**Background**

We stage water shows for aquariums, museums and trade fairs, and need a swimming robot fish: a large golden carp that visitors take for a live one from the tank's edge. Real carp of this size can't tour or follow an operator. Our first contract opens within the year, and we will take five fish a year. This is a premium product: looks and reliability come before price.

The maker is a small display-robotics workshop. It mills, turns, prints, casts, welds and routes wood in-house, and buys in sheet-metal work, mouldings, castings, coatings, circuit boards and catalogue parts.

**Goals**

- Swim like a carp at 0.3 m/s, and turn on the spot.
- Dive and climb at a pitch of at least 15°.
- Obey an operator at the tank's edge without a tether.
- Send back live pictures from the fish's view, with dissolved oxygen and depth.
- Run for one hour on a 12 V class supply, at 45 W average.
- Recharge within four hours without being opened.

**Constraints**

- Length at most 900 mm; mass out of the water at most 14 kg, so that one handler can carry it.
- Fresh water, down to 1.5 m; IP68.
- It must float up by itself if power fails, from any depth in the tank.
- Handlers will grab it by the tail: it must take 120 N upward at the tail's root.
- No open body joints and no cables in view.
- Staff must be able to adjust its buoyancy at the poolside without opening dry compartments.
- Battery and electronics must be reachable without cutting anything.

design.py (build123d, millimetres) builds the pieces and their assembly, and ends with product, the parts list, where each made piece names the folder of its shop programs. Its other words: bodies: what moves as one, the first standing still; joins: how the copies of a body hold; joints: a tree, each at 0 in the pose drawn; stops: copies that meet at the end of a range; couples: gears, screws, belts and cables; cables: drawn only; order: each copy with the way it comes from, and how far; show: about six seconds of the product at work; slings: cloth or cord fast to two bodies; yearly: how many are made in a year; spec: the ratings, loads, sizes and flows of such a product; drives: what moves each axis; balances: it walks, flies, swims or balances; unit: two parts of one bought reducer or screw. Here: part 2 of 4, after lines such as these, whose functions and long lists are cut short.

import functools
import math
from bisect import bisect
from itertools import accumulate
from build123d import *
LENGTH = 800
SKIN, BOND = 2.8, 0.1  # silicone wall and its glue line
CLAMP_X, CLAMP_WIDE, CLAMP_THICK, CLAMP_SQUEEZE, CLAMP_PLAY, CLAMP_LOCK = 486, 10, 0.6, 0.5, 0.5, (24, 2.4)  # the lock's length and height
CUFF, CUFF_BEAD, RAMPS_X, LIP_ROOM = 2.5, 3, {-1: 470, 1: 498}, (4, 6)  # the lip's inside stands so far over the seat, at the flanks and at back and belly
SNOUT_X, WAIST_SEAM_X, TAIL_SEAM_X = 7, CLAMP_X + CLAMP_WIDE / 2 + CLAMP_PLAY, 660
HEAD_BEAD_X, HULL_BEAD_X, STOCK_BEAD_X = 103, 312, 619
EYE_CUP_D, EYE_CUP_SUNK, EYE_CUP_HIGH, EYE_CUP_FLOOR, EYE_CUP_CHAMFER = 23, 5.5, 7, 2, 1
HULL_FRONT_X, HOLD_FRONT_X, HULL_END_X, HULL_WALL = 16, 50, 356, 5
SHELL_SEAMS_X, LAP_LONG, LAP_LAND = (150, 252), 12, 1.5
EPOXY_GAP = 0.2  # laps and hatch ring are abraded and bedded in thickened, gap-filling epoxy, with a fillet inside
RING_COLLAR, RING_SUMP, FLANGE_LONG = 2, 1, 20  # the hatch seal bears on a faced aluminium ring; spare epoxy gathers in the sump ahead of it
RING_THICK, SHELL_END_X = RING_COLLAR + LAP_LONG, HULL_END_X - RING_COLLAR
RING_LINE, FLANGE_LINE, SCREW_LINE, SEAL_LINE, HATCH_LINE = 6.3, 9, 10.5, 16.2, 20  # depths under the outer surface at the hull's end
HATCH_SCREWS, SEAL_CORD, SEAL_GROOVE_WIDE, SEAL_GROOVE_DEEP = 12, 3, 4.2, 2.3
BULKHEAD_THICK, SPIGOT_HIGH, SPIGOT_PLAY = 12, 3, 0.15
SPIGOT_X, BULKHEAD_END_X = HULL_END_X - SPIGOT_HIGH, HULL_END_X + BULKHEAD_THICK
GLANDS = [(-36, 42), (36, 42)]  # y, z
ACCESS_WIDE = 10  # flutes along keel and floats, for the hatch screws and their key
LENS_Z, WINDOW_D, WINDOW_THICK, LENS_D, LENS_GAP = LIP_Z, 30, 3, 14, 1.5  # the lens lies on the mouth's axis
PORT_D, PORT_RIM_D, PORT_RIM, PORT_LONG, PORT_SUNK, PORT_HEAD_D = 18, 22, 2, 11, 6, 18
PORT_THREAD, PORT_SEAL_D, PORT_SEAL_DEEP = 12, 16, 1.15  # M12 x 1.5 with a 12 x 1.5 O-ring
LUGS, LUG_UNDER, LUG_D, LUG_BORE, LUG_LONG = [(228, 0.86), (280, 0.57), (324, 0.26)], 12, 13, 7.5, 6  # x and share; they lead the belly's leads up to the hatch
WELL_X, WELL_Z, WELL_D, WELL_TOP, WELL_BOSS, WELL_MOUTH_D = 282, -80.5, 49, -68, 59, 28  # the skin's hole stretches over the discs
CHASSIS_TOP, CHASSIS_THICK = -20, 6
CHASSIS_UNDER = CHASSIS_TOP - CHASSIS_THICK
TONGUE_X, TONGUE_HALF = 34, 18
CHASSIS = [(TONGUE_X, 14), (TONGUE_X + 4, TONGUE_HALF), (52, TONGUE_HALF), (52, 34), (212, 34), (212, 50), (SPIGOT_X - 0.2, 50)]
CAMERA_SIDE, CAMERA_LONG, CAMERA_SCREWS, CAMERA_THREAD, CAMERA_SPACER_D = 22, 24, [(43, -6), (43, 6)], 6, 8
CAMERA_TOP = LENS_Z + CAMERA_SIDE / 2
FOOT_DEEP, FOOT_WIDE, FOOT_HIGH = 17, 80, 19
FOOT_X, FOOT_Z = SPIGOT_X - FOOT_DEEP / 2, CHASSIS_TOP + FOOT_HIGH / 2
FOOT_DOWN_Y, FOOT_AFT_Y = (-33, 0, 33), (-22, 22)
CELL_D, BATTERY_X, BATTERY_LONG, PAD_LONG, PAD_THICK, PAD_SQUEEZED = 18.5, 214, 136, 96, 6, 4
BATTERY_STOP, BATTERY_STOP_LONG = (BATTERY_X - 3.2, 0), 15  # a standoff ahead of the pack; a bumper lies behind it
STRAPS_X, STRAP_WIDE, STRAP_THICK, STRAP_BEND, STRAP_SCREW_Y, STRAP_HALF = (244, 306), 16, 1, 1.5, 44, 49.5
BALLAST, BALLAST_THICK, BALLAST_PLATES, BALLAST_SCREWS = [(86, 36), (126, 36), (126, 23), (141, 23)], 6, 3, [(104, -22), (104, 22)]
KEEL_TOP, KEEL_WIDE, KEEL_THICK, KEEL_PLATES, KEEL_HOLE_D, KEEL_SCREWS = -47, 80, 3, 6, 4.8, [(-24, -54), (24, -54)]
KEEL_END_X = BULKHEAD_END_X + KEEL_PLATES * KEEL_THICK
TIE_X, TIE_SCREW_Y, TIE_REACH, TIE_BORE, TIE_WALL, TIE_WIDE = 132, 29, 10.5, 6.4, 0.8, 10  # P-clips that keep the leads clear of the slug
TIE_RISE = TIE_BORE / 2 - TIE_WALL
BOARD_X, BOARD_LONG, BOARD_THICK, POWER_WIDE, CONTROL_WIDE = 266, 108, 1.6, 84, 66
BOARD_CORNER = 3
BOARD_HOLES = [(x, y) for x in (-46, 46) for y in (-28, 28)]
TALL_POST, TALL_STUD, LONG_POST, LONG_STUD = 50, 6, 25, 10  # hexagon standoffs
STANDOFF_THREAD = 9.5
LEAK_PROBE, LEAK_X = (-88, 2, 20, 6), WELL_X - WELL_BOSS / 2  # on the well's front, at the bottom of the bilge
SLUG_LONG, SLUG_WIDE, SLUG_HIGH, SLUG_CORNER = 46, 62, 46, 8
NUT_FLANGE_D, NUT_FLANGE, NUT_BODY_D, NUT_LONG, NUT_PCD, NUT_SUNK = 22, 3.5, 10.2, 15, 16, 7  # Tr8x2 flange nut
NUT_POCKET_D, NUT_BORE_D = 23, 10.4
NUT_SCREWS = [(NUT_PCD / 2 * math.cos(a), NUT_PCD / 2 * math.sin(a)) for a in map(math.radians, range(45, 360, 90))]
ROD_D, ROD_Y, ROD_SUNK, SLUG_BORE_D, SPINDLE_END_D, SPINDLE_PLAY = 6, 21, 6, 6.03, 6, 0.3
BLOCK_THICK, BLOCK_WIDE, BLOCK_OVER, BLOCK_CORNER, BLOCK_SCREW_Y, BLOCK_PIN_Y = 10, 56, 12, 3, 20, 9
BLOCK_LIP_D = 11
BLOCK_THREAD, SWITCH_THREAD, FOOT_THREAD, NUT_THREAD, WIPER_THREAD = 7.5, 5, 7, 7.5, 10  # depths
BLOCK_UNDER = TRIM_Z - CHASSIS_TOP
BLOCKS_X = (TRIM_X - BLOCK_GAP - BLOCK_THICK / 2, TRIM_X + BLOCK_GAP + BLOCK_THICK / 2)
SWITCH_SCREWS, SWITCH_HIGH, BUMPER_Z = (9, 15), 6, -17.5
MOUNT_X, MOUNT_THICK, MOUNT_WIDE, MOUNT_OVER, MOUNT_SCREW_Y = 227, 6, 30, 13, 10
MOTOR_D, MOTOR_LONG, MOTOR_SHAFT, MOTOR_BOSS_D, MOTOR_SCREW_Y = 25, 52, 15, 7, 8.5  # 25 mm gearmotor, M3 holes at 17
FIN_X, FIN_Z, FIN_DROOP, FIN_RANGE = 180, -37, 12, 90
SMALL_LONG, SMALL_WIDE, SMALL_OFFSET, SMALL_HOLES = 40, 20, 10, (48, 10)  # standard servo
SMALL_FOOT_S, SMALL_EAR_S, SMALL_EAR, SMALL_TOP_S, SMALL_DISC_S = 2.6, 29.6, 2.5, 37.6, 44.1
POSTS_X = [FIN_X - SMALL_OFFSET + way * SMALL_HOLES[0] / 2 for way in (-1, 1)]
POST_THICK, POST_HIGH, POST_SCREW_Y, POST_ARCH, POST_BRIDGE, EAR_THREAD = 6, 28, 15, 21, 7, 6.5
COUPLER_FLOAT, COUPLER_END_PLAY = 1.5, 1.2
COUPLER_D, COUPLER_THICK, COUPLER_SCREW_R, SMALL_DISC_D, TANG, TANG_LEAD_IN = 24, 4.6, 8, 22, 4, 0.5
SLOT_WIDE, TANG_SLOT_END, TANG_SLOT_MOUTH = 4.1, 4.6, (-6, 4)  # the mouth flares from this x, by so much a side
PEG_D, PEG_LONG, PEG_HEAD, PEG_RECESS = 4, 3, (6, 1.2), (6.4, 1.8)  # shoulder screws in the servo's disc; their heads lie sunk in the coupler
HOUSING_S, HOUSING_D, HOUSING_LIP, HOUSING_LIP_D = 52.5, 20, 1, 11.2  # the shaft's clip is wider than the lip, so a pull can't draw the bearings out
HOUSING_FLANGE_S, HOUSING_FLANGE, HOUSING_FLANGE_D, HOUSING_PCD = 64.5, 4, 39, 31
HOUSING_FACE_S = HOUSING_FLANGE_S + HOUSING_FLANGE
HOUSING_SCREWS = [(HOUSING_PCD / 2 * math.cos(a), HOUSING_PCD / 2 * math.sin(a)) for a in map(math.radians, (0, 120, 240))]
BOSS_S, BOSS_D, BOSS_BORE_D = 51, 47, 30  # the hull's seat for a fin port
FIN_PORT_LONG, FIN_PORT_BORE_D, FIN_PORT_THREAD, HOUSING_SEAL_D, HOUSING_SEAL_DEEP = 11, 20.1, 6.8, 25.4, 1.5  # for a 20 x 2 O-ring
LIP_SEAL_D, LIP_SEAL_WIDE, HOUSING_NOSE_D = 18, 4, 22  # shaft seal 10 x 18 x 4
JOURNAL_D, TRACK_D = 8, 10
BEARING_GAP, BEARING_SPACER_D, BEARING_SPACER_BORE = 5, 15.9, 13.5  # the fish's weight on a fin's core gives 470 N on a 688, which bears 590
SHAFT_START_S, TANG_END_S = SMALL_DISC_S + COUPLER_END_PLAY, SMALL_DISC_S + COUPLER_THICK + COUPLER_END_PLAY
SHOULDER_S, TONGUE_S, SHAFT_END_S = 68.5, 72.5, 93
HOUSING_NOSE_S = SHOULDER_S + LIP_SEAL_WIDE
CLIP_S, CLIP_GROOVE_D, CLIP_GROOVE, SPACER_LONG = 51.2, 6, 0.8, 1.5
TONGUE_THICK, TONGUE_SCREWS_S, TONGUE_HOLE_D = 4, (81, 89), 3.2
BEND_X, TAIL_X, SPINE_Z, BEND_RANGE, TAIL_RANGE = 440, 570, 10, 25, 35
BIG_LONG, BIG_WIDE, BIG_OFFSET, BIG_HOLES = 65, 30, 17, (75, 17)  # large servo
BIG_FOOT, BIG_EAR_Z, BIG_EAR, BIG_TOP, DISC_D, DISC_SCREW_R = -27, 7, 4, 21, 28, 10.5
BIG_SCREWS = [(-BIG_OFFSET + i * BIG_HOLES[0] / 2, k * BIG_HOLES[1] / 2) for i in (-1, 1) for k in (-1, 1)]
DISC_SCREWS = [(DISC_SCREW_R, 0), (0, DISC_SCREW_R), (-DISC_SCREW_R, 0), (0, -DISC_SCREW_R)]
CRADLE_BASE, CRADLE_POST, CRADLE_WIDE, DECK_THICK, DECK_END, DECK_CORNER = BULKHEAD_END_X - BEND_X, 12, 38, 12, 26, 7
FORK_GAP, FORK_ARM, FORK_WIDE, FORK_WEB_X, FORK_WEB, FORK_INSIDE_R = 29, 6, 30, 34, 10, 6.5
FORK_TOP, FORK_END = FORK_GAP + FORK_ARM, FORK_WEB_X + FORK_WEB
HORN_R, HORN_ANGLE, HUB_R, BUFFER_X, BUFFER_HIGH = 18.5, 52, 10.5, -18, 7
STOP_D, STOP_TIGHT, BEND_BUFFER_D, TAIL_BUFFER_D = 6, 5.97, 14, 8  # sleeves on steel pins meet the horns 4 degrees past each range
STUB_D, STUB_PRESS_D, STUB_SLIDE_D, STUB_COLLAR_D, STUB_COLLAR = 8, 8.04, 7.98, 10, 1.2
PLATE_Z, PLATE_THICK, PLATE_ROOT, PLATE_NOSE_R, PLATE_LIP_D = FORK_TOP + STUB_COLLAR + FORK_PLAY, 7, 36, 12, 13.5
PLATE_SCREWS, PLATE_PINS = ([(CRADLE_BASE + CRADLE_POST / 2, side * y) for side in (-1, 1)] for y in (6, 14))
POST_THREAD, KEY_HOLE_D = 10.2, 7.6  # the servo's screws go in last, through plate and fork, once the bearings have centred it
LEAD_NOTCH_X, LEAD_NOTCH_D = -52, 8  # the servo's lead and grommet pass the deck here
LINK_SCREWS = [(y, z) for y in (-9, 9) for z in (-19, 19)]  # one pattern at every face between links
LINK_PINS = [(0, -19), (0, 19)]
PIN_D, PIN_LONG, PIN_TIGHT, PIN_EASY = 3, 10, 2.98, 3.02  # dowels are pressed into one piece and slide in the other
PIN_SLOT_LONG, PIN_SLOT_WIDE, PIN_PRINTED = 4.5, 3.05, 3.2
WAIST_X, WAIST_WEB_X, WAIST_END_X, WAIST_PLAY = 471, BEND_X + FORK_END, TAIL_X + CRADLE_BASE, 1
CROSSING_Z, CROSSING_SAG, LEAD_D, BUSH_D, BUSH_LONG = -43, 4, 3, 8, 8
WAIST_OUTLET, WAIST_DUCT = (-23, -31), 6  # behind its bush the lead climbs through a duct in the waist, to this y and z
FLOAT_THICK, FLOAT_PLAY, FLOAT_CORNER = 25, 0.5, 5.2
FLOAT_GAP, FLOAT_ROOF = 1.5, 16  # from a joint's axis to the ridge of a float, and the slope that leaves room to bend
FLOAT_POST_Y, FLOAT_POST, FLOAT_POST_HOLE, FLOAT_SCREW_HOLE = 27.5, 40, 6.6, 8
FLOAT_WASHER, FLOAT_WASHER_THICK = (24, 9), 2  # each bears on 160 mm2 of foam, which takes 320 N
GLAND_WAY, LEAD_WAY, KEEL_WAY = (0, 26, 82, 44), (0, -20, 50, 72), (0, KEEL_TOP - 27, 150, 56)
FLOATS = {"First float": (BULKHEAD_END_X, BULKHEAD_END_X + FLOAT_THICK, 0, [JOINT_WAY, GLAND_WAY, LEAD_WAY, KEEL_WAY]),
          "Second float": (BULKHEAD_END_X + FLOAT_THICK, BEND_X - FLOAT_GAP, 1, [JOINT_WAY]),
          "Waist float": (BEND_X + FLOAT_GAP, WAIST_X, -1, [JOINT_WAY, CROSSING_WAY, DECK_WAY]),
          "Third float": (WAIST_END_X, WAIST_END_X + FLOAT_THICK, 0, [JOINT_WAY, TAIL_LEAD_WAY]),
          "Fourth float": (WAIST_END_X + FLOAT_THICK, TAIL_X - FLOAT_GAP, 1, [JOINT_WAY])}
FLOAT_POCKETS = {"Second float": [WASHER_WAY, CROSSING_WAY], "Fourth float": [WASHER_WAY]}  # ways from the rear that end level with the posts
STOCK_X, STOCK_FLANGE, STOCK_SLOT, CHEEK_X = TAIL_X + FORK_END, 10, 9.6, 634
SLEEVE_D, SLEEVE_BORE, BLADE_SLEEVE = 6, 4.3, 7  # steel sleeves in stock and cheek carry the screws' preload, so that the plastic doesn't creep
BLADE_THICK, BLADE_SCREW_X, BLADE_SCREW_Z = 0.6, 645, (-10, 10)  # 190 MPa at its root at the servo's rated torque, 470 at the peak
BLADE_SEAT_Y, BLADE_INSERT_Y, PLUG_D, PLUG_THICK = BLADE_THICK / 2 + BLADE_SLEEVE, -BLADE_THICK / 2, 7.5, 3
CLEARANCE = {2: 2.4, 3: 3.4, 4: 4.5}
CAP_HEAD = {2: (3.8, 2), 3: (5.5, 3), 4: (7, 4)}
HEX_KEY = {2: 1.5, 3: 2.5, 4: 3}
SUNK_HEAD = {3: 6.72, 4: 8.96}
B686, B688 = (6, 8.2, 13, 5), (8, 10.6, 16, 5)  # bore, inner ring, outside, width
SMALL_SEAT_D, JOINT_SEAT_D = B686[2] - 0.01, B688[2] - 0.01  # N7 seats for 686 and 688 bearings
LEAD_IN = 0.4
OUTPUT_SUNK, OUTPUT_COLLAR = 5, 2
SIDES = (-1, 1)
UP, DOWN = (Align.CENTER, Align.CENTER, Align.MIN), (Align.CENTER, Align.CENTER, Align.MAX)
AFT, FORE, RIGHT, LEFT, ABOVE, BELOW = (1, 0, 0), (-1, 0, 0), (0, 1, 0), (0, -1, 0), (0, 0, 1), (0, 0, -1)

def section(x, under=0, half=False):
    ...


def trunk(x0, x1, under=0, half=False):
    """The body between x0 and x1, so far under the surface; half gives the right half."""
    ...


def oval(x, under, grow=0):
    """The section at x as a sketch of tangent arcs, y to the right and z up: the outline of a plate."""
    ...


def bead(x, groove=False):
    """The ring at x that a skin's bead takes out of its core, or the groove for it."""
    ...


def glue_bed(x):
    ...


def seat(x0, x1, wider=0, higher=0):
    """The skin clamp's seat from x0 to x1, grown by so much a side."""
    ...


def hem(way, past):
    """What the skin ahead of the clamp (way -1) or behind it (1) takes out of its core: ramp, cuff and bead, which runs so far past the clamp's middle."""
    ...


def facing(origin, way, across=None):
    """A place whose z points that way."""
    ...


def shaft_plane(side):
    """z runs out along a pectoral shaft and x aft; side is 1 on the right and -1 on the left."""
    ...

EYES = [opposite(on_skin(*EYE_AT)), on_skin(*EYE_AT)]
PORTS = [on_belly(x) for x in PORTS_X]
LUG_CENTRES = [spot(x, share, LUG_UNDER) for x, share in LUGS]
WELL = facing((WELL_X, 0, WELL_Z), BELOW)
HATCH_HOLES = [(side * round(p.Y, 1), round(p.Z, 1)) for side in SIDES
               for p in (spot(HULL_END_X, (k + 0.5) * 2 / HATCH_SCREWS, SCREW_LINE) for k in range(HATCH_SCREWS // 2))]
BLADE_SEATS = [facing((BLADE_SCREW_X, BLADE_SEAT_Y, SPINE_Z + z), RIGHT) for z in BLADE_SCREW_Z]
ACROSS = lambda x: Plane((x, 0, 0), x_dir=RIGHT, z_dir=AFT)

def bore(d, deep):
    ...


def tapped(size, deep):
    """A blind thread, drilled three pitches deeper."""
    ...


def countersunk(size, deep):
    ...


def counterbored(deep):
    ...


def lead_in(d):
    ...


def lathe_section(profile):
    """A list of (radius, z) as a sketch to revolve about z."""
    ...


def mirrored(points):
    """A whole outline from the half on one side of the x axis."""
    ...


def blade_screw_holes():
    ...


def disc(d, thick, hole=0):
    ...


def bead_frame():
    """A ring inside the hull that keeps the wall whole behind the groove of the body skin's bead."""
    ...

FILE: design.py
@functools.cache
def whole_hull():
    flange_x, lug = HULL_END_X - FLANGE_LONG, disc(LUG_D, LUG_LONG, LUG_BORE)
    with BuildPart() as hold:
        add(trunk(HOLD_FRONT_X, flange_x, SKIN + HULL_WALL))
        extrude(ACROSS(HULL_END_X) * oval(HULL_END_X, FLANGE_LINE), -FLANGE_LONG - 1)
        with Locations(*(shaft_plane(side).offset(90) for side in SIDES)):
            bore(BOSS_D, 90 - BOSS_S)
        with Locations(*PORTS):
            bore(PORT_RIM_D + 6, PORT_SUNK + PORT_LONG - 1)
        add(bead_frame(), mode=Mode.SUBTRACT)
        with Locations((LEAK_X, 0, WELL_TOP)):
            Box(HULL_BEAD_X - LEAK_X, WELL_BOSS, WELL_BOSS, align=(Align.MIN, Align.CENTER, Align.MAX), mode=Mode.SUBTRACT)
        with Locations(*(facing(centre - Vector(LUG_LONG / 2, 0, 0), AFT) for centre in LUG_CENTRES)):
            add(lug, mode=Mode.SUBTRACT)
    with BuildPart() as hull:
        add(trunk(HULL_FRONT_X, SHELL_END_X, SKIN + BOND))
        add(glue_bed(HULL_BEAD_X), mode=Mode.SUBTRACT)
        add([bead(x, groove=True) for x in (HEAD_BEAD_X, HULL_BEAD_X)], mode=Mode.SUBTRACT)
        add(hold.part, mode=Mode.SUBTRACT)
        with Locations(facing((HULL_FRONT_X, 0, LENS_Z), FORE)):
            bore(WINDOW_D + 0.4, WINDOW_THICK)
            bore(LENS_D + 3, TONGUE_X - HULL_FRONT_X)
        with BuildSketch(ACROSS(TONGUE_X - 1)):  # the camera's room and the slot that carries the chassis's tongue
            with Locations((0, CHASSIS_UNDER)):
                Rectangle(CAMERA_SIDE + 3, CHASSIS_UNDER - CAMERA_TOP + CAMERA_SIDE + 1.5, align=(Align.CENTER, Align.MAX))
            with Locations((0, CHASSIS_TOP - CHASSIS_THICK / 2 + 0.2)):
                Rectangle(2 * TONGUE_HALF + 0.8, CHASSIS_THICK + 0.6)
        extrude(amount=HOLD_FRONT_X - TONGUE_X + 2, mode=Mode.SUBTRACT)
        for x, more in ((HOLD_FRONT_X - 3, 0), (HOLD_FRONT_X + 1, 4)):
            with BuildSketch(ACROSS(x)):
                with Locations((0, CHASSIS_TOP - CHASSIS_THICK / 2)):
                    Rectangle(2 * TONGUE_HALF + more, CHASSIS_THICK + more)
        loft(mode=Mode.SUBTRACT)
        extrude(ACROSS(HULL_END_X) * oval(HULL_END_X, RING_LINE, EPOXY_GAP), -RING_THICK - RING_SUMP, mode=Mode.SUBTRACT)
        for side in SIDES:
            with Locations(shaft_plane(side).offset(HOUSING_FLANGE_S)):
                Cylinder(HOUSING_FLANGE_D / 2 + 0.4, 15, align=UP, mode=Mode.SUBTRACT)
                bore(HOUSING_FLANGE_D + 0.4, FIN_PORT_LONG)
                bore(BOSS_BORE_D, HOUSING_FLANGE_S - BOSS_S + 1)
        with Locations(WELL):
            Cylinder(WELL_D / 2, WELL_BOSS, align=UP, mode=Mode.SUBTRACT)
            bore(5, 7.5)
        with Locations(*PORTS):
            bore(PORT_RIM_D + 0.4, PORT_SUNK + PORT_RIM)
            bore(PORT_D + 0.4, PORT_SUNK + PORT_LONG)
        with Locations(*EYES):
            bore(EYE_CUP_D + 0.4, EYE_CUP_SUNK)
    return hull.part


def aft_of_seam(x, play=0):
    """All that lies aft of a seam in the hull, with the tapered spigot that is bonded into the shell ahead of it."""
    with BuildPart() as region:
        with Locations((x, 0, 0)):
            Box(LENGTH, LENGTH, LENGTH, align=(Align.MIN, Align.CENTER, Align.CENTER))
        add(Solid.make_loft([section(x - LAP_LONG + play, SKIN + HULL_WALL - LAP_LAND + play), section(x, SKIN + LAP_LAND + play)], True))
    return region.part


def make_nose_shell():
    with BuildPart() as shell:
        add(whole_hull())
        add(aft_of_seam(SHELL_SEAMS_X[0]), mode=Mode.SUBTRACT)
    return shell.part


def make_middle_shell():
    with BuildPart() as shell:
        add(whole_hull())
        add(aft_of_seam(SHELL_SEAMS_X[0], EPOXY_GAP), mode=Mode.INTERSECT)
        add(aft_of_seam(SHELL_SEAMS_X[1]), mode=Mode.SUBTRACT)
    return shell.part


def make_rear_shell():
    with BuildPart() as shell:
        add(whole_hull())
        add(aft_of_seam(SHELL_SEAMS_X[1], EPOXY_GAP), mode=Mode.INTERSECT)
    return shell.part


def make_port():
    """A sleeve potted in the belly; z is 0 at its face."""
    with BuildPart() as port:
        revolve(lathe_section([(PORT_THREAD / 2, -PORT_LONG), (PORT_D / 2, -PORT_LONG), (PORT_D / 2, -PORT_RIM), (PORT_RIM_D / 2, -PORT_RIM),
                               (PORT_RIM_D / 2, 0), (PORT_SEAL_D / 2, 0), (PORT_SEAL_D / 2, -PORT_SEAL_DEEP), (PORT_THREAD / 2, -PORT_SEAL_DEEP)]), Axis.Z)
    return port.part


FIN_PORT_BORE = [(HOUSING_SEAL_D / 2, 0), (HOUSING_SEAL_D / 2, -HOUSING_SEAL_DEEP), (FIN_PORT_BORE_D / 2, -HOUSING_SEAL_DEEP), (FIN_PORT_BORE_D / 2, -FIN_PORT_LONG)]
FIN_PORT_SIDE = [(HOUSING_FLANGE_D / 2 - LEAD_IN, -FIN_PORT_LONG), (HOUSING_FLANGE_D / 2, LEAD_IN - FIN_PORT_LONG), (HOUSING_FLANGE_D / 2, 0)]


def make_fin_port():
    """A ring potted in the flank, with a turned seat for the housing's O-ring and blind threads for its screws; z is 0 at its face."""
    with BuildPart() as port:
        revolve(lathe_section(FIN_PORT_SIDE + FIN_PORT_BORE), Axis.Z)
        with Locations(*HOUSING_SCREWS):
            tapped(3, FIN_PORT_THREAD)
    return port.part


def bulkhead_outlines():
    """The rim, the spigot, and the outer and inner edges of the seal's groove."""
    return (oval(BULKHEAD_END_X, SKIN + 2 * BOND), oval(HULL_END_X, HATCH_LINE, -SPIGOT_PLAY),
            oval(HULL_END_X, SEAL_LINE, SEAL_GROOVE_WIDE / 2), oval(HULL_END_X, SEAL_LINE, -SEAL_GROOVE_WIDE / 2))


BLIND_M4, BLIND_STUD, PIN_DEEP = 9.2, LONG_STUD + 0.8, PIN_LONG / 2 + 0.5
on_spine = lambda points: [(y, SPINE_Z + z) for y, z in points]
FLOAT_POSTS = [(side * FLOAT_POST_Y, SPINE_Z) for side in SIDES]


def ring_outlines():
    """The hatch ring's collar, its lap and its opening."""
    return oval(HULL_END_X, SKIN + 2 * BOND), oval(HULL_END_X, RING_LINE), oval(HULL_END_X, HATCH_LINE)


def make_hatch_ring():
    """Potted in the rear shell. It gives the hatch seal a faced land, centres the bulkhead and takes its screws in blind threads; z is 0 on the land and points aft."""
    collar, lap, opening = ring_outlines()
    with BuildPart() as ring:
        extrude(collar, -RING_COLLAR)
        extrude(lap, -RING_THICK)
        extrude(opening, -RING_THICK, mode=Mode.SUBTRACT)
        front, *_, land = ring.faces().filter_by(Plane.XY).sort_by(Axis.Z)
        chamfer([*front.edges(), *land.inner_wires()[0].edges()], LEAD_IN)
        with Locations(*HATCH_HOLES):
            tapped(4, BLIND_M4)
    return ring.part


def make_bulkhead():
    """The hull's hatch, which carries the chassis and the tail. z is 0 on the sealing face and points aft."""
    rim, spigot, groove, island = bulkhead_outlines()
    with BuildPart() as plate:
        extrude(rim, BULKHEAD_THICK)
        extrude(spigot, -SPIGOT_HIGH)
        extrude(groove - island, SEAL_GROOVE_DEEP, mode=Mode.SUBTRACT)
        with Locations((0, 0, BULKHEAD_THICK)):
            with Locations(*HATCH_HOLES):
                counterbored(BULKHEAD_THICK)
            with Locations(*on_spine(LINK_SCREWS), *KEEL_SCREWS):
                tapped(4, BLIND_M4)
            with Locations(*on_spine(LINK_PINS)):
                bore(PIN_EASY, PIN_DEEP)
                bore(PIN_D - 0.2, PIN_DEEP + 1)
            with Locations(*FLOAT_POSTS):
                tapped(3, BLIND_STUD)
            with Locations(*GLANDS):
                bore(12, BULKHEAD_THICK + SPIGOT_HIGH)
        with Locations(*(facing((y, FOOT_Z, -SPIGOT_HIGH), BELOW) for y in FOOT_AFT_Y)):
            tapped(4, BLIND_M4)
    return plate.part


def make_hatch_seal():
    """Stretched by a hundredth on to the groove's inner wall, against which the water presses it."""
    with BuildPart() as seal:
        path = oval(HULL_END_X, SEAL_LINE, (SEAL_CORD - SEAL_GROOVE_WIDE) / 2).outer_wire()
        with BuildSketch(Plane(path @ 0, x_dir=ABOVE, z_dir=path % 0)):
            Circle(SEAL_CORD / 2)
        sweep(path=path, is_frenet=True)
    return seal.part


# ================================================================ chassis
def chassis_outline():
    with BuildSketch() as outline:
        Polygon(*reversed(mirrored(CHASSIS)), align=None)
        fillet(outline.vertices(), 2)
    return outline.sketch


POST_SCREWS = [(x, side * POST_SCREW_Y) for x in POSTS_X for side in SIDES]
BLOCK_SCREWS = [(x, side * BLOCK_SCREW_Y) for x in BLOCKS_X for side in SIDES]
BLOCK_PINS = [(x, side * BLOCK_PIN_Y) for x in BLOCKS_X for side in SIDES]
LOCATING_PINS, CLOCKING_PINS = BLOCK_PINS[::2], BLOCK_PINS[1::2]
MOUNT_SCREWS = [(MOUNT_X + MOUNT_THICK / 2, side * MOUNT_SCREW_Y) for side in SIDES]
STRAP_SCREWS = [(x, side * STRAP_SCREW_Y) for x in STRAPS_X for side in SIDES]
TIE_SCREWS = [(TIE_X, side * TIE_SCREW_Y) for side in SIDES]
FOOT_SCREWS = [(FOOT_X, y) for y in FOOT_DOWN_Y]
BOARD_POSTS = [(BOARD_X + x, y) for x, y in BOARD_HOLES]
CHASSIS_M3, CHASSIS_M4 = [*STRAP_SCREWS, *TIE_SCREWS, *BOARD_POSTS, BATTERY_STOP], FOOT_SCREWS + BALLAST_SCREWS


def clocking_slot(middle):
    with BuildSketch() as slot:
        with Locations(middle):
            SlotOverall(PIN_SLOT_LONG, PIN_SLOT_WIDE, rotation=90)
    return slot.sketch


def make_chassis():
    """Spans from the bulkhead to the nose under the weight shifter; z is 0 underneath."""
    with BuildPart() as plate:
        extrude(chassis_outline(), CHASSIS_THICK)
        with Locations((0, 0, CHASSIS_THICK)):
            with Locations(*CAMERA_SCREWS, *POST_SCREWS):
                countersunk(3, CHASSIS_THICK)
            for places, d in ((BLOCK_SCREWS, CLEARANCE[4]), (LOCATING_PINS, PIN_EASY), (CHASSIS_M4, 4), (CHASSIS_M3, 3)):
                with Locations(*places):
                    bore(d, CHASSIS_THICK)
            with Locations(*LOCATING_PINS):
                lead_in(PIN_D)
        for pin in CLOCKING_PINS:
            extrude(clocking_slot(pin), CHASSIS_THICK, mode=Mode.SUBTRACT)
            chamfer(plate.edges(Select.LAST).group_by(Axis.Z)[-1], LEAD_IN)
        with Locations(*(facing((x, y, 0), BELOW) for x, y in MOUNT_SCREWS)):
            countersunk(3, CHASSIS_THICK)
    return plate.part


def make_chassis_foot():
    with BuildPart() as foot:
        Box(FOOT_DEEP, FOOT_WIDE, FOOT_HIGH, align=UP)
        chamfer(foot.edges().filter_by(Axis.Z), 1)
        with Locations(*((0, y, FOOT_HIGH) for y in FOOT_DOWN_Y)):
            bore(CLEARANCE[4], FOOT_HIGH)
        with Locations(*(facing((FOOT_DEEP / 2, y, FOOT_HIGH / 2), AFT) for y in FOOT_AFT_Y)):
            bore(CLEARANCE[4], FOOT_DEEP)
    return foot.part


def flute_line(y, z):
    """From a hatch screw out through the flank."""
    return Vector(y, z), Vector(y, z) + Vector(y, z).normalized() * SCREW_LINE


def access_flutes():
    with BuildSketch() as ways:
        for start, end in (flute_line(*hole) for hole in HATCH_HOLES):
            SlotCenterPoint((start + end) / 2, end, ACCESS_WIDE)
    return ways.sketch


def ballast_outline():
    with BuildSketch() as outline:
        Polygon(*reversed(mirrored(BALLAST)), align=None)
        fillet(outline.vertices(), 3)
        with Locations(*BALLAST_SCREWS):
            Circle(KEEL_HOLE_D / 2, mode=Mode.SUBTRACT)
    return outline.sketch


def make_ballast_plate():
    with BuildPart() as plate:
        extrude(ballast_outline(), BALLAST_THICK)
    return plate.part


def keel_outline():
    flutes_out = access_flutes()
    with BuildSketch() as outline:
        add(oval(KEEL_END_X, SKIN + 1))
        with Locations((0, KEEL_TOP)):
            RectangleRounded(KEEL_WIDE, LENGTH, 3, align=(Align.CENTER, Align.MAX), mode=Mode.INTERSECT)
        add(flutes_out, mode=Mode.SUBTRACT)
        offset(amount=-2)
        offset(amount=2)  # rounds every corner that the skin could meet
        with Locations(*KEEL_SCREWS):
            Circle(KEEL_HOLE_D / 2, mode=Mode.SUBTRACT)
    return outline.sketch


def make_keel_plate():
    with BuildPart() as plate:
        extrude(keel_outline(), KEEL_THICK)
    return plate.part


# The pack's four rows of cells and its protection board lie three over two; heights are from the chassis's underside.
CELL_ROWS = [-PAD_SQUEEZED - CELL_D / 2 - k * CELL_D * math.sin(math.radians(60)) for k in (0, 1)]
STRAP_SLOPE = 60
STRAP_LOW = CELL_ROWS[1] - CELL_D / 2 - STRAP_THICK / 2
STRAP_KNEE = CELL_D / 2 + (CELL_D + STRAP_THICK) / 2 * math.tan(math.radians(STRAP_SLOPE / 2))
STRAP_SHOULDER = STRAP_KNEE + (-STRAP_THICK / 2 - STRAP_LOW) / math.tan(math.radians(STRAP_SLOPE))


def make_battery_strap():
    half = [(STRAP_HALF, -STRAP_THICK / 2), (STRAP_SHOULDER, -STRAP_THICK / 2), (STRAP_KNEE, STRAP_LOW)]
    with BuildPart() as strap:
        with BuildSketch(Plane.YZ):
            with BuildLine():
                FilletPolyline(*half, *((-y, z) for y, z in reversed(half)), radius=STRAP_BEND + STRAP_THICK / 2)
            trace(line_width=STRAP_THICK)
        extrude(amount=STRAP_WIDE / 2, both=True)
        with Locations(*((0, side * STRAP_SCREW_Y, 0) for side in SIDES)):
            bore(CLEARANCE[3], STRAP_THICK)
    return strap.part


def pad_outline():
    with BuildSketch() as outline:
        RectangleRounded(PAD_LONG, 2 * CELL_D, 4)
    return outline.sketch


def make_battery_pad():
    """Self-adhesive foam on the chassis; the straps squeeze the pack against it by a third."""
    with BuildPart() as pad:
        extrude(pad_outline(), PAD_THICK)
    return pad.part


def board(wide):
    with BuildPart() as bare:
        with BuildSketch():
            RectangleRounded(BOARD_LONG, wide, BOARD_CORNER)
            with Locations(*BOARD_HOLES):
                Circle(1.6, mode=Mode.SUBTRACT)
        extrude(amount=BOARD_THICK)
    return bare.part


def make_power_board():
    return board(POWER_WIDE)


def make_control_board():
    return board(CONTROL_WIDE)


# ================================================================ weight shifter
def upright_outline(wide, over):
    """An upright on the chassis, drawn about the lead screw."""
    with BuildSketch() as outline:
        with Locations((0, -BLOCK_UNDER)):
            Rectangle(wide, BLOCK_UNDER + over, align=(Align.CENTER, Align.MIN))
        fillet(outline.vertices().group_by(Axis.Y)[-1], BLOCK_CORNER)
    return outline.sketch


def make_end_block():
    """z is 0 on the face toward the slug."""
    with BuildPart() as block:
        extrude(upright_outline(BLOCK_WIDE, BLOCK_OVER), -BLOCK_THICK)
        bore(SMALL_SEAT_D, B686[3])
        bore(BLOCK_LIP_D, BLOCK_THICK)
        lead_in(SMALL_SEAT_D)
        with Locations(*((side * ROD_Y, 0) for side in SIDES)):
            bore(ROD_D, ROD_SUNK)
            bore(ROD_D - 0.2, ROD_SUNK + 0.5)
            lead_in(ROD_D)
        with Locations(*(facing((side * BLOCK_SCREW_Y, -BLOCK_UNDER, -BLOCK_THICK / 2), LEFT) for side in SIDES)):
            tapped(4, BLOCK_THREAD)
        with Locations(*(facing((side * BLOCK_PIN_Y, -BLOCK_UNDER, -BLOCK_THICK / 2), LEFT) for side in SIDES)):
            bore(PIN_TIGHT, PIN_DEEP)
        with Locations(*(facing((x, BLOCK_OVER, -BLOCK_THICK / 2), RIGHT) for x in SWITCH_SCREWS)):
            tapped(2, SWITCH_THREAD)
    return block.part


def make_motor_mount():
    """z is 0 on the face that the motor bears on."""
    with BuildPart() as mount:
        extrude(upright_outline(MOUNT_WIDE, MOUNT_OVER), MOUNT_THICK)
        with Locations((0, 0, MOUNT_THICK)):
            bore(MOTOR_BOSS_D + 0.1, MOUNT_THICK)
            with Locations(*((side * MOTOR_SCREW_Y, 0) for side in SIDES)):
                countersunk(3, MOUNT_THICK)
        with Locations(*(facing((side * MOUNT_SCREW_Y, -BLOCK_UNDER, MOUNT_THICK / 2), LEFT) for side in SIDES)):
            tapped(3, FOOT_THREAD)
    return mount.part


def slug_outline():
    with BuildSketch() as outline:
        RectangleRounded(SLUG_WIDE, SLUG_HIGH, SLUG_CORNER)
    return outline.sketch


def make_slug():
    """The 1 kg trim weight; z is 0 on its rear face."""
    with BuildPart() as slug:
        extrude(slug_outline(), -SLUG_LONG)
        bore(NUT_POCKET_D, NUT_SUNK)
        bore(NUT_BORE_D, SLUG_LONG)
        with Locations(*((x, y, -NUT_SUNK) for x, y in NUT_SCREWS)):
            tapped(3, NUT_THREAD)
        with Locations(*((side * ROD_Y, 0) for side in SIDES)):
            bore(SLUG_BORE_D, SLUG_LONG)
            lead_in(ROD_D)
        with Locations(facing((0, -SLUG_HIGH / 2, -SLUG_LONG / 2), LEFT)):
            tapped(4, WIPER_THREAD)
    return slug.part


# ================================================================ pectoral drives
def post_edge(z):
    """Half the width of a servo post at z under the chassis: its sides are square to the shafts."""
    droop = math.radians(FIN_DROOP)
    return (SMALL_EAR_S + (CHASSIS_UNDER + z - FIN_Z) * math.sin(droop)) / math.cos(droop)


def post_outline():
    with BuildSketch() as outline:
        Polygon((-post_edge(0), 0), (-post_edge(-POST_HIGH), -POST_HIGH), (post_edge(-POST_HIGH), -POST_HIGH), (post_edge(0), 0), align=None)
        with Locations((0, -POST_BRIDGE)):  # the servos' leads pass here
            RectangleRounded(POST_ARCH, POST_HIGH, 4, align=(Align.CENTER, Align.MAX), mode=Mode.SUBTRACT)
    return outline.sketch


def post_ear_holes():
    """Places of the servo's screws in a post's sides."""
    droop, places = math.radians(FIN_DROOP), []
    for side in SIDES:
        out, up = Vector(side * math.cos(droop), -math.sin(droop)), Vector(side * math.sin(droop), math.cos(droop))
        places += [Plane(Vector(0, FIN_Z - CHASSIS_UNDER, POST_THICK / 2) + out * SMALL_EAR_S + up * k * SMALL_HOLES[1] / 2, x_dir=ABOVE, z_dir=out) for k in SIDES]
    return places


def make_servo_post():
    with BuildPart() as post:
        extrude(post_outline(), POST_THICK)
        with Locations(*(facing((side * POST_SCREW_Y, 0, POST_THICK / 2), RIGHT) for side in SIDES)):
            tapped(3, FOOT_THREAD)
        with Locations(*post_ear_holes()):
            tapped(3, EAR_THREAD)
    return post.part


COUPLER_SCREWS = [(0, side * COUPLER_SCREW_R) for side in SIDES]


def peg_line(side):
    """The middle of a peg's slot, from its inner end out through the rim."""
    return [Vector(0, side * r) for r in (COUPLER_SCREW_R - COUPLER_FLOAT, COUPLER_D / 2 + 1)]


def peg_slot(side, wide):
    start, end = peg_line(side)
    with BuildSketch() as slot:
        SlotCenterPoint((start + end) / 2, end, wide)
    return slot.sketch


def tang_slot():
    """Open toward the snout: with the fins level, the works slide off the tangs and on again, and the seal housings stay in the hull."""
    half, (mouth_x, flare), rim = SLOT_WIDE / 2, TANG_SLOT_MOUTH, -COUPLER_D / 2
    with BuildSketch() as slot:
        Polygon(*mirrored([(TANG_SLOT_END, half), (mouth_x, half), (rim - 1, half + flare), (rim - 5, half + flare)]), align=None)
        with Locations((TANG_SLOT_END, 0)):
            Circle(half)
    return slot.sketch


def make_coupler():
    """An Oldham disc: it slides one way on the pegs and the other on the tang, so shaft and servo may be out of line by COUPLER_FLOAT."""
    with BuildPart() as coupler:
        Cylinder(COUPLER_D / 2, COUPLER_THICK, align=UP)
        extrude(tang_slot(), COUPLER_THICK, mode=Mode.SUBTRACT)
        chamfer(coupler.edges().group_by(Axis.Z)[-1].filter_by(lambda edge: math.hypot((edge @ 0.5).X, (edge @ 0.5).Y) < COUPLER_D / 2 - 1), TANG_LEAD_IN)
        for side in SIDES:
            extrude(peg_slot(side, SLOT_WIDE), COUPLER_THICK, mode=Mode.SUBTRACT)
            extrude(Plane.XY.offset(COUPLER_THICK) * peg_slot(side, PEG_RECESS[0]), -PEG_RECESS[1], mode=Mode.SUBTRACT)
    return coupler.part


HOUSING_BORE = [(LIP_SEAL_D / 2 + LEAD_IN, HOUSING_NOSE_S), (LIP_SEAL_D / 2, HOUSING_NOSE_S - 2 * LEAD_IN), (LIP_SEAL_D / 2, SHOULDER_S),
                (JOINT_SEAT_D / 2 + LEAD_IN, SHOULDER_S), (JOINT_SEAT_D / 2, SHOULDER_S - LEAD_IN), (JOINT_SEAT_D / 2, HOUSING_S + HOUSING_LIP),
                (HOUSING_LIP_D / 2, HOUSING_S + HOUSING_LIP), (HOUSING_LIP_D / 2, HOUSING_S)]
HOUSING_SIDE = [(HOUSING_D / 2 - LEAD_IN, HOUSING_S), (HOUSING_D / 2, HOUSING_S + 2 * LEAD_IN), (HOUSING_D / 2, HOUSING_FLANGE_S), (HOUSING_FLANGE_D / 2, HOUSING_FLANGE_S)]
HOUSING_NOSE = [(HOUSING_FLANGE_D / 2, HOUSING_FACE_S), (HOUSING_NOSE_D / 2, HOUSING_FACE_S), (HOUSING_NOSE_D / 2, HOUSING_NOSE_S)]


def make_bearing_spacer():
    """Holds a fin shaft's two outer rings apart."""
    return disc(BEARING_SPACER_D, BEARING_GAP, BEARING_SPACER_BORE)


def make_seal_housing():
    with BuildPart() as housing:
        revolve(lathe_section(HOUSING_SIDE + HOUSING_NOSE + HOUSING_BORE), Axis.Z)
        with Locations(*((x, y, HOUSING_FACE_S) for x, y in HOUSING_SCREWS)):
            countersunk(3, HOUSING_FLANGE)
    return housing.part


SHAFT_SIDE = [(JOURNAL_D / 2 - 0.3, SHAFT_START_S), (JOURNAL_D / 2, SHAFT_START_S + 0.3), (JOURNAL_D / 2, SHOULDER_S), (TRACK_D / 2 - 0.3, SHOULDER_S),
              (TRACK_D / 2, SHOULDER_S + 0.6), (TRACK_D / 2, SHAFT_END_S)]


def make_fin_shaft():
    with BuildPart() as shaft:
        revolve(lathe_section([(0, SHAFT_START_S), *SHAFT_SIDE, (0, SHAFT_END_S)]), Axis.Z)
        revolve(lathe_section([(CLIP_GROOVE_D / 2, CLIP_S), (TRACK_D, CLIP_S), (TRACK_D, CLIP_S + CLIP_GROOVE), (CLIP_GROOVE_D / 2, CLIP_S + CLIP_GROOVE)]),
                Axis.Z, mode=Mode.SUBTRACT)
        for across, start, end in ((TANG, SHAFT_START_S, TANG_END_S), (TONGUE_THICK, TONGUE_S, SHAFT_END_S)):
            with Locations(*((0, side * (across + TRACK_D) / 2, start) for side in SIDES)):
                Box(2 * TRACK_D, TRACK_D, end - start, align=UP, mode=Mode.SUBTRACT)
        with BuildSketch(Plane.YZ):  # the tang's lead-in
            with Locations(*((side * TANG / 2, SHAFT_START_S) for side in SIDES)):
                RegularPolygon(TANG_LEAD_IN, 4)
        extrude(amount=JOURNAL_D, both=True, mode=Mode.SUBTRACT)
        with Locations(*(facing((0, TRACK_D / 2, s), RIGHT) for s in TONGUE_SCREWS_S)):
            bore(TONGUE_HOLE_D, TRACK_D)
    return shaft.part


# ================================================================ body and tail joints
def cradle_outline():
    with BuildSketch() as outline:
        with Locations((CRADLE_BASE, 0)):
            Rectangle(DECK_END - CRADLE_BASE, CRADLE_WIDE, align=(Align.MIN, Align.CENTER))
        fillet(outline.vertices().group_by(Axis.X)[-1], DECK_CORNER)
    return outline.sketch


def servo_window():
    with BuildSketch() as window:
        with Locations((-BIG_OFFSET, 0)):
            RectangleRounded(BIG_LONG + 0.6, BIG_WIDE + 0.6, 4.2)
    return window.sketch

def make_cradle():
    """Carries a joint's servo in its deck and a bearing plate on each end of its post."""
    with BuildPart() as cradle:
        extrude(Plane.XY.offset(BIG_EAR_Z) * (cradle_outline() - servo_window()), -DECK_THICK)
        with Locations((CRADLE_BASE + CRADLE_POST / 2, 0)):
            Box(CRADLE_POST, CRADLE_WIDE, 2 * PLATE_Z)
        with Locations(*((x, y, BIG_EAR_Z) for x, y in BIG_SCREWS)):
            bore(4, DECK_THICK)
        with Locations((LEAD_NOTCH_X, 0, BIG_EAR_Z)):
            bore(LEAD_NOTCH_D, DECK_THICK)
        for end in SIDES:
            with Locations(*(facing((x, y, end * PLATE_Z), (0, 0, end)) for x, y in PLATE_SCREWS)):
                tapped(4, POST_THREAD)
            with Locations(*(facing((x, y, end * PLATE_Z), (0, 0, end)) for x, y in PLATE_PINS)):
                bore(PIN_TIGHT, PIN_DEEP)
        with Locations(*(facing((CRADLE_BASE + CRADLE_POST, y, z), AFT) for y, z in LINK_SCREWS)):
            countersunk(4, CRADLE_POST)
        with Locations(*(facing((CRADLE_BASE + CRADLE_POST, y, z), AFT) for y, z in LINK_PINS)):
            bore(PIN_TIGHT, CRADLE_POST)
    return cradle.part


def upper_arm():
    with BuildSketch() as arm:
        Rectangle(FORK_END, FORK_WIDE, align=(Align.MIN, Align.CENTER))
        Circle(FORK_WIDE / 2)
    return arm.sketch


def lower_arm():
    """Its two horns meet the buffer at the ends of the swing."""
    horn = Vector(-1, 0).rotate(Axis.Z, -HORN_ANGLE)
    with BuildSketch() as arm:
        Polygon(*mirrored([(0, 0), tuple(horn * HORN_R)[:2], (horn.X * HORN_R + 1.5, FORK_WIDE / 2), (FORK_END, FORK_WIDE / 2)])[::-1], align=None)
        Circle(HUB_R)
        fillet([v for v in arm.vertices() if abs(Vector(v).length - HUB_R) < 0.01 and v.Y], 3.2)
    return arm.sketch


def fork_gap():
    with BuildSketch() as gap:
        with Locations((FORK_WEB_X, 0)):
            RectangleRounded(FORK_WEB_X + 2 * HORN_R, 2 * FORK_GAP, FORK_INSIDE_R, align=(Align.MAX, Align.CENTER))
    return gap.sketch


def make_fork():
    with BuildPart() as fork:
        extrude(upper_arm(), FORK_TOP)
        extrude(lower_arm(), -FORK_TOP)
        extrude(Plane.XZ * fork_gap(), FORK_WIDE, both=True, mode=Mode.SUBTRACT)
        with Locations(*(facing((0, 0, end * FORK_TOP), (0, 0, end)) for end in SIDES)):
            bore(STUB_D, FORK_ARM)
            lead_in(STUB_D)
        with Locations(*((x, y, FORK_TOP) for x, y in DISC_SCREWS)):
            countersunk(3, FORK_ARM)
        with Locations(*((x, y, FORK_TOP) for x, y in BIG_SCREWS[2:])):
            bore(KEY_HOLE_D, FORK_ARM)
        for places, d in ((LINK_SCREWS, 4), (LINK_PINS, PIN_TIGHT)):
            with Locations(*(facing((FORK_END, y, z), AFT) for y, z in places)):
                bore(d, FORK_WEB)
    return fork.part


STUB_SIDE = [(STUB_D / 2 - 0.4, 0.2 - FORK_ARM), (STUB_PRESS_D / 2, 1 - FORK_ARM), (STUB_PRESS_D / 2, 0), (STUB_COLLAR_D / 2, 0), (STUB_COLLAR_D / 2, STUB_COLLAR),
             (STUB_SLIDE_D / 2, STUB_COLLAR), (STUB_SLIDE_D / 2, PLATE_Z - FORK_TOP + B688[3]), (STUB_D / 2 - 0.4, PLATE_Z - FORK_TOP + B688[3] + 0.8)]


def make_stub_shaft():
    """z is 0 where its collar stops on the fork."""
    with BuildPart() as stub:
        revolve(lathe_section([(0, STUB_SIDE[0][1]), *STUB_SIDE, (0, STUB_SIDE[-1][1])]), Axis.Z)
    return stub.part


def plate_outline():
    root = (CRADLE_BASE + CRADLE_POST + 4, PLATE_ROOT / 2)
    turn = math.atan2(root[1], root[0]) - math.acos(PLATE_NOSE_R / math.hypot(*root))
    with BuildSketch() as outline:
        Polygon(*mirrored([(CRADLE_BASE + 0.3, PLATE_ROOT / 2), root, (PLATE_NOSE_R * math.cos(turn), PLATE_NOSE_R * math.sin(turn))])[::-1], align=None)
        Circle(PLATE_NOSE_R)
    return outline.sketch


def make_bearing_plate():
    """z is 0 on the face toward the fork."""
    with BuildPart() as plate:
        extrude(plate_outline(), PLATE_THICK)
        with Locations(facing((0, 0, 0), BELOW)):
            bore(JOINT_SEAT_D, B688[3])
            bore(PLATE_LIP_D, PLATE_THICK)
            lead_in(JOINT_SEAT_D)
        with Locations((0, 0, PLATE_THICK)):
            with Locations(*PLATE_SCREWS):
                countersunk(4, PLATE_THICK)
            with Locations(*PLATE_PINS):
                bore(PIN_EASY, PLATE_THICK)
            with Locations((BUFFER_X, 0)):
                bore(STOP_TIGHT, PLATE_THICK)
            with Locations(*BIG_SCREWS[:2]):
                bore(KEY_HOLE_D, PLATE_THICK)
    return plate.part


def float_way(y, z, wide, high):
    with BuildSketch() as way:
        with Locations((y, z)):
            RectangleRounded(wide, high, FLOAT_CORNER)
    return way.sketch


def float_holes(name):
    """Use, places and diameter of the holes through a float. Two posts with wide washers hold each pair of floats."""
    front, rear, ridge, ways = FLOATS[name]
    return [*[("the posts", FLOAT_POSTS, FLOAT_POST_HOLE)] * (ridge >= 0 and GLAND_WAY not in ways),
            *[("the keel's screws", KEEL_SCREWS, FLOAT_SCREW_HOLE), ("the lead's bush", [(0, CROSSING_Z)], BUSH_D + 2 * BOND)] * (ridge > 0 and rear < BEND_X)]


def pocket_depth(name):
    front, rear = FLOATS[name][:2]
    return rear - front + FLOAT_THICK - FLOAT_POST


def foam_float(name):
    front, rear, ridge, ways = FLOATS[name]
    with BuildPart() as block:
        add(trunk(front - (ridge < 0), rear + (ridge > 0), SKIN + FLOAT_PLAY))
        if ridge:
            crest, eaves = (rear if ridge > 0 else front), LENGTH / 4
            with BuildSketch():
                Polygon((crest, 0), *((crest - ridge * eaves * math.tan(math.radians(FLOAT_ROOF)), -ridge * side * eaves) for side in SIDES), align=None)
            extrude(amount=eaves, both=True, mode=Mode.INTERSECT)
        for way in [*(float_way(*way) for way in ways), *[access_flutes()] * (rear < BEND_X)]:
            extrude(ACROSS(front - 1) * way, rear - front + 2, mode=Mode.SUBTRACT)
        for way in FLOAT_POCKETS.get(name, []):
            extrude(ACROSS(rear) * float_way(*way), -pocket_depth(name), mode=Mode.SUBTRACT)
        for _, places, d in float_holes(name):
            with Locations(*(facing((rear, y, z), AFT) for y, z in places)):
                bore(d, rear - front)
    return block.part


def float_washer_outline():
    with BuildSketch() as outline:
        SlotOverall(*FLOAT_WASHER, rotation=90)
        Circle(CLEARANCE[3] / 2, mode=Mode.SUBTRACT)
    return outline.sketch


def make_float_washer():
    with BuildPart() as washer:
        extrude(float_washer_outline(), FLOAT_WASHER_THICK)
    return washer.part


def make_first_float():
    return foam_float("First float")


def make_second_float():
    return foam_float("Second float")


def make_third_float():
    return foam_float("Third float")


def make_fourth_float():
    return foam_float("Fourth float")


def make_waist_float():
    return foam_float("Waist float")


def printed_pin_holes(x):
    """The upper dowel's hole and the lower dowel's slot, in a printed link's face at x."""
    lower, upper = on_spine(LINK_PINS)
    with BuildSketch(ACROSS(x)) as pins:
        with Locations(upper):
            Circle(PIN_PRINTED / 2)
        with Locations(lower):
            SlotOverall(PIN_SLOT_LONG, PIN_PRINTED, rotation=90)
    return pins.sketch


def make_waist():
    """Lies between the first fork and the second cradle; the body skin and the tail skin are clamped in the channel round its rim."""
    with BuildPart() as waist:
        add(trunk(WAIST_X, WAIST_END_X, SKIN + BOND))
        with BuildSketch(ACROSS(WAIST_X)):
            with Locations((0, SPINE_Z)):
                RectangleRounded(FORK_WIDE + 2 * WAIST_PLAY, 2 * (FORK_TOP + WAIST_PLAY), 2 * WAIST_PLAY)
        extrude(amount=WAIST_WEB_X - WAIST_X, mode=Mode.SUBTRACT)
        for way in SIDES:
            add(hem(way, 0), mode=Mode.SUBTRACT)
        with Locations(facing((WAIST_X, 0, CROSSING_Z), FORE)):
            bore(BUSH_D + 2 * BOND, BUSH_LONG)
        with BuildSketch(ACROSS(WAIST_X + BUSH_LONG)):
            SlotCenterPoint((Vector(0, CROSSING_Z) + Vector(WAIST_OUTLET)) / 2, WAIST_OUTLET, WAIST_DUCT)
        extrude(amount=WAIST_END_X - WAIST_X, mode=Mode.SUBTRACT)
        for places, d, deep in ((on_spine(LINK_SCREWS), CLEARANCE[4], 20), (FLOAT_POSTS, 4, LONG_STUD + 1.5)):
            with Locations(*(facing((WAIST_END_X, y, z), AFT) for y, z in places)):
                bore(d, deep)
        extrude(printed_pin_holes(WAIST_WEB_X), WAIST_END_X - WAIST_WEB_X, mode=Mode.SUBTRACT)
    return waist.part


def beside_blade(y):
    """All that lies aft of the cheek's step and to the right of y."""
    with BuildPart() as region:
        with Locations((CHEEK_X, y, SPINE_Z)):
            Box(LENGTH, LENGTH, LENGTH, align=(Align.MIN, Align.MIN, Align.CENTER))
    return region.part


def make_tail_stock():
    """Ends the tail skin; the tail blade lies on its step."""
    with BuildPart() as stock:
        add(trunk(STOCK_X, TAIL_SEAM_X, SKIN + BOND))
        add(glue_bed(STOCK_BEAD_X), mode=Mode.SUBTRACT)
        add(bead(STOCK_BEAD_X, groove=True), mode=Mode.SUBTRACT)
        add(beside_blade(-BLADE_THICK / 2), mode=Mode.SUBTRACT)
        with Locations(*(facing((STOCK_X + STOCK_FLANGE, y, z), AFT) for y, z in on_spine(LINK_SCREWS))):
            bore(SLEEVE_D + 2 * BOND, STOCK_FLANGE)
        with BuildSketch(ACROSS(STOCK_X + STOCK_FLANGE)):  # the screws' heads lie in slots that are open to the flanks
            with Locations(*on_spine((y + math.copysign(8, y), z) for y, z in LINK_SCREWS)):
                SlotCenterToCenter(16, STOCK_SLOT)
        extrude(amount=TAIL_SEAM_X - STOCK_X, mode=Mode.SUBTRACT)
        extrude(printed_pin_holes(STOCK_X), PIN_DEEP, mode=Mode.SUBTRACT)
        with Locations(*(facing((BLADE_SCREW_X, BLADE_INSERT_Y, SPINE_Z + z), RIGHT) for z in BLADE_SCREW_Z)):
            bore(5, 20)
    return stock.part


def make_tail_cheek():
    """Two screws draw it on to the tail blade. With the screws out it stays under the skin."""
    with BuildPart() as cheek:
        add(trunk(STOCK_X, TAIL_SEAM_X, SKIN + BOND))
        add(beside_blade(BLADE_THICK / 2), mode=Mode.INTERSECT)
        add(blade_screw_holes(), mode=Mode.SUBTRACT)
        with Locations(*BLADE_SEATS):
            bore(SLEEVE_D + 2 * BOND, BLADE_SEAT_Y)
    return cheek.part


# ================================================================ bought parts
def hexagon(across_flats):
    RegularPolygon(across_flats / 2, 6, major_radius=False)


def screw(size, long, head):
    """ISO 4762 cap, ISO 10642 countersunk, ISO 7380 button or ISO 4026 set screw."""
    r, tip = size / 2, 0.12 * size
    wide, high = CAP_HEAD[size]
    top = {"cap": [(r, 0), (wide / 2, 0), (wide / 2, high), (0, high)], "set": [(r, 0), (0, 0)],
           "sunk": [(r, r - SUNK_HEAD.get(size, 0) / 2), (SUNK_HEAD.get(size, 0) / 2, 0), (0, 0)],
           "button": [(r, 0), (0.95 * size, 0), (0.87 * size, 0.22 * size), (0.4 * size, 0.55 * size), (0, 0.55 * size)]}[head]
    with BuildPart() as part:
        revolve(lathe_section([(0, -long), (r - tip, -long), (r, tip - long), *top]), Axis.Z)
        with BuildSketch(Plane.XY.offset(top[-1][1])):
            hexagon(HEX_KEY[size] * {"cap": 1, "set": 0.6}.get(head, 0.8))
        extrude(amount=-0.4 * size, mode=Mode.SUBTRACT)
    return part.part


def make_coupler_screw():
    """z is 0 where its shoulder seats."""
    with BuildPart() as peg:
        Cylinder(1.5, 4, align=DOWN)
        Cylinder(PEG_D / 2, PEG_LONG, align=UP)
        with Locations((0, 0, PEG_LONG)):
            Cylinder(PEG_HEAD[0] / 2, PEG_HEAD[1], align=UP)
        with BuildSketch(Plane.XY.offset(PEG_LONG + PEG_HEAD[1])):
            hexagon(2)
        extrude(amount=-2, mode=Mode.SUBTRACT)
    return peg.part


def dowel(d, long):
    with BuildPart() as pin:
        Cylinder(d / 2, long, align=UP)
        chamfer(pin.edges().filter_by(GeomType.CIRCLE), d / 10)
    return pin.part


def insert(size, long):
    with BuildPart() as part:
        Cylinder((size + 1) / 2, long, align=DOWN)
        bore(size, long)
    return part.part


def standoff(long, stud):
    with BuildPart() as post:
        with BuildSketch():
            hexagon(5.5)
        extrude(amount=long)
        Cylinder(1.5, stud, align=DOWN)
        with Locations((0, 0, long)):
            bore(3, STANDOFF_THREAD)
    return post.part


def o_ring(inside, cord):
    with BuildPart() as ring:
        Torus((inside + cord) / 2, cord / 2)
    return ring.part


def inner_ring(bearing):
    return disc(bearing[1], bearing[3], bearing[0])


def outer_ring(bearing):
    return disc(bearing[2], bearing[3], bearing[1] + 0.1)


def make_clip():
    with BuildPart() as clip:
        with BuildSketch():
            Circle(6.15)
            Circle(CLIP_GROOVE_D / 2, mode=Mode.SUBTRACT)
            Polygon((0, -2.6), (7, -3.4), (7, 3.4), (0, 2.6), align=None, mode=Mode.SUBTRACT)
        extrude(amount=0.7)
    return clip.part


def make_lip_seal():
    """Its open side faces the water; its rubber case is 0.2 over the seat."""
    r = LIP_SEAL_D / 2 + 0.1
    with BuildPart() as seal:
        revolve(lathe_section([(TRACK_D / 2 + 0.6, 0), (r, 0), (r, LIP_SEAL_WIDE), (r - 0.8, LIP_SEAL_WIDE), (r - 0.8, 1.2), (TRACK_D / 2 + 1.6, 1.2),
                               (TRACK_D / 2 + 1.4, 3.4), (TRACK_D / 2 + 0.2, 3.4), (TRACK_D / 2 - 0.2, 2.8)]), Axis.Z)
    return seal.part


def make_gland():
    with BuildPart() as gland:
        revolve(lathe_section([(2, -8), (6, -8), (6, 5.5), (8.3, 5.5), (8.3, 17), (6, 22), (2, 22)]), Axis.Z)
        with BuildSketch():
            hexagon(15)
            Circle(2, mode=Mode.SUBTRACT)
        extrude(amount=3.5)
    return gland.part


def make_skin_clamp():
    """Closed on the cuffs, with its flat lock under the belly."""
    x0, x1, inside = CLAMP_X - CLAMP_WIDE / 2, CLAMP_X + CLAMP_WIDE / 2, CUFF - CLAMP_SQUEEZE
    lock, band, room = (seat(x0, x1, inside + high, inside + high) for high in (CLAMP_LOCK[1], CLAMP_THICK, 0))
    with BuildPart() as clamp:
        add(lock)
        with Locations((CLAMP_X, 0, 0)):
            Box(LENGTH, CLAMP_LOCK[0], LENGTH, align=DOWN, mode=Mode.INTERSECT)
        add(band)
        add(room, mode=Mode.SUBTRACT)
    return clamp.part


def make_cable_clip():
    """z is 0 on the chassis's underside, at the screw; the loop lies out along y."""
    with BuildPart() as clip:
        with BuildSketch(Plane.YZ):
            with Locations((-4.5, 0)):
                Rectangle(TIE_REACH + 4.5, 2 * TIE_WALL, align=(Align.MIN, Align.MAX))
            with Locations((TIE_REACH, TIE_RISE)):
                Circle(TIE_BORE / 2 + TIE_WALL - 0.05)
                Circle(TIE_BORE / 2, mode=Mode.SUBTRACT)
        extrude(amount=TIE_WIDE / 2, both=True)
        bore(CLEARANCE[3], 2 * TIE_WALL)
    return clip.part


def port_unit(inside, face_hole):
    """A probe, plug or socket with an M12 x 1.5 body, a round flange and a hexagon for a 13 mm socket spanner."""
    with BuildPart() as unit:
        Cylinder(PORT_HEAD_D / 2, 2, align=UP)
        with BuildSketch(Plane.XY.offset(2)):
            hexagon(13)
        extrude(amount=3)
        Cylinder(PORT_THREAD / 2, PORT_LONG, align=DOWN)
        if inside > PORT_LONG:
            Cylinder(4.5, inside, align=DOWN)
        if face_hole:
            with Locations((0, 0, 5)):
                bore(face_hole, 3)
    return unit.part


def taped_unit(unit):
    with BuildPart() as box:
        with BuildSketch(Plane.YZ):
            RectangleRounded(*unit[2:], 1.5)
        extrude(amount=-unit[1])
    return box.part


def make_camera():
    with BuildPart() as camera:
        with Locations((TONGUE_X, 0, LENS_Z)):
            Box(CAMERA_LONG, CAMERA_SIDE, CAMERA_SIDE, align=(Align.MIN, Align.CENTER, Align.CENTER))
        with Locations(facing((TONGUE_X, 0, LENS_Z), FORE)):
            Cylinder(LENS_D / 2, TONGUE_X - HULL_FRONT_X - WINDOW_THICK - LENS_GAP, align=UP)
        with Locations(*((x, y, CAMERA_TOP) for x, y in CAMERA_SCREWS)):
            bore(3, CAMERA_THREAD)
    return camera.part


def make_battery():
    with BuildPart() as pack:
        with BuildSketch(Plane.YZ):
            Polygon((-CELL_D, CELL_ROWS[0]), (-CELL_D / 2, CELL_ROWS[1]), (CELL_D / 2, CELL_ROWS[1]), (CELL_D, CELL_ROWS[0]), align=None)
            offset(amount=CELL_D / 2)
        extrude(amount=BATTERY_LONG)
    return pack.part


def servo_case(long, wide, shift, holes, hole_d, foot, ear_z, ear, top, output_d):
    with BuildPart() as case:
        with BuildSketch(Plane.XY.offset(foot)):
            with Locations((-shift, 0)):
                RectangleRounded(long, wide, 4)
        extrude(amount=top - foot)
        with BuildSketch(Plane.XY.offset(ear_z)):
            with Locations((-shift, 0)):
                RectangleRounded(holes[0] + hole_d + 3, wide - 2, 3)
                with GridLocations(*holes, 2, 2):
                    Circle(hole_d / 2, mode=Mode.SUBTRACT)
        extrude(amount=ear)
        with Locations((0, 0, top)):
            Cylinder(output_d + 1, 2, align=UP)
        with Locations((0, 0, top + 2)):
            bore(output_d + 0.1, 2 + OUTPUT_SUNK)
        with Locations((0, 0, top - OUTPUT_SUNK)):
            Cylinder(output_d / 2 + OUTPUT_COLLAR + 0.1, OUTPUT_COLLAR + 0.2, mode=Mode.SUBTRACT)
    return case.part
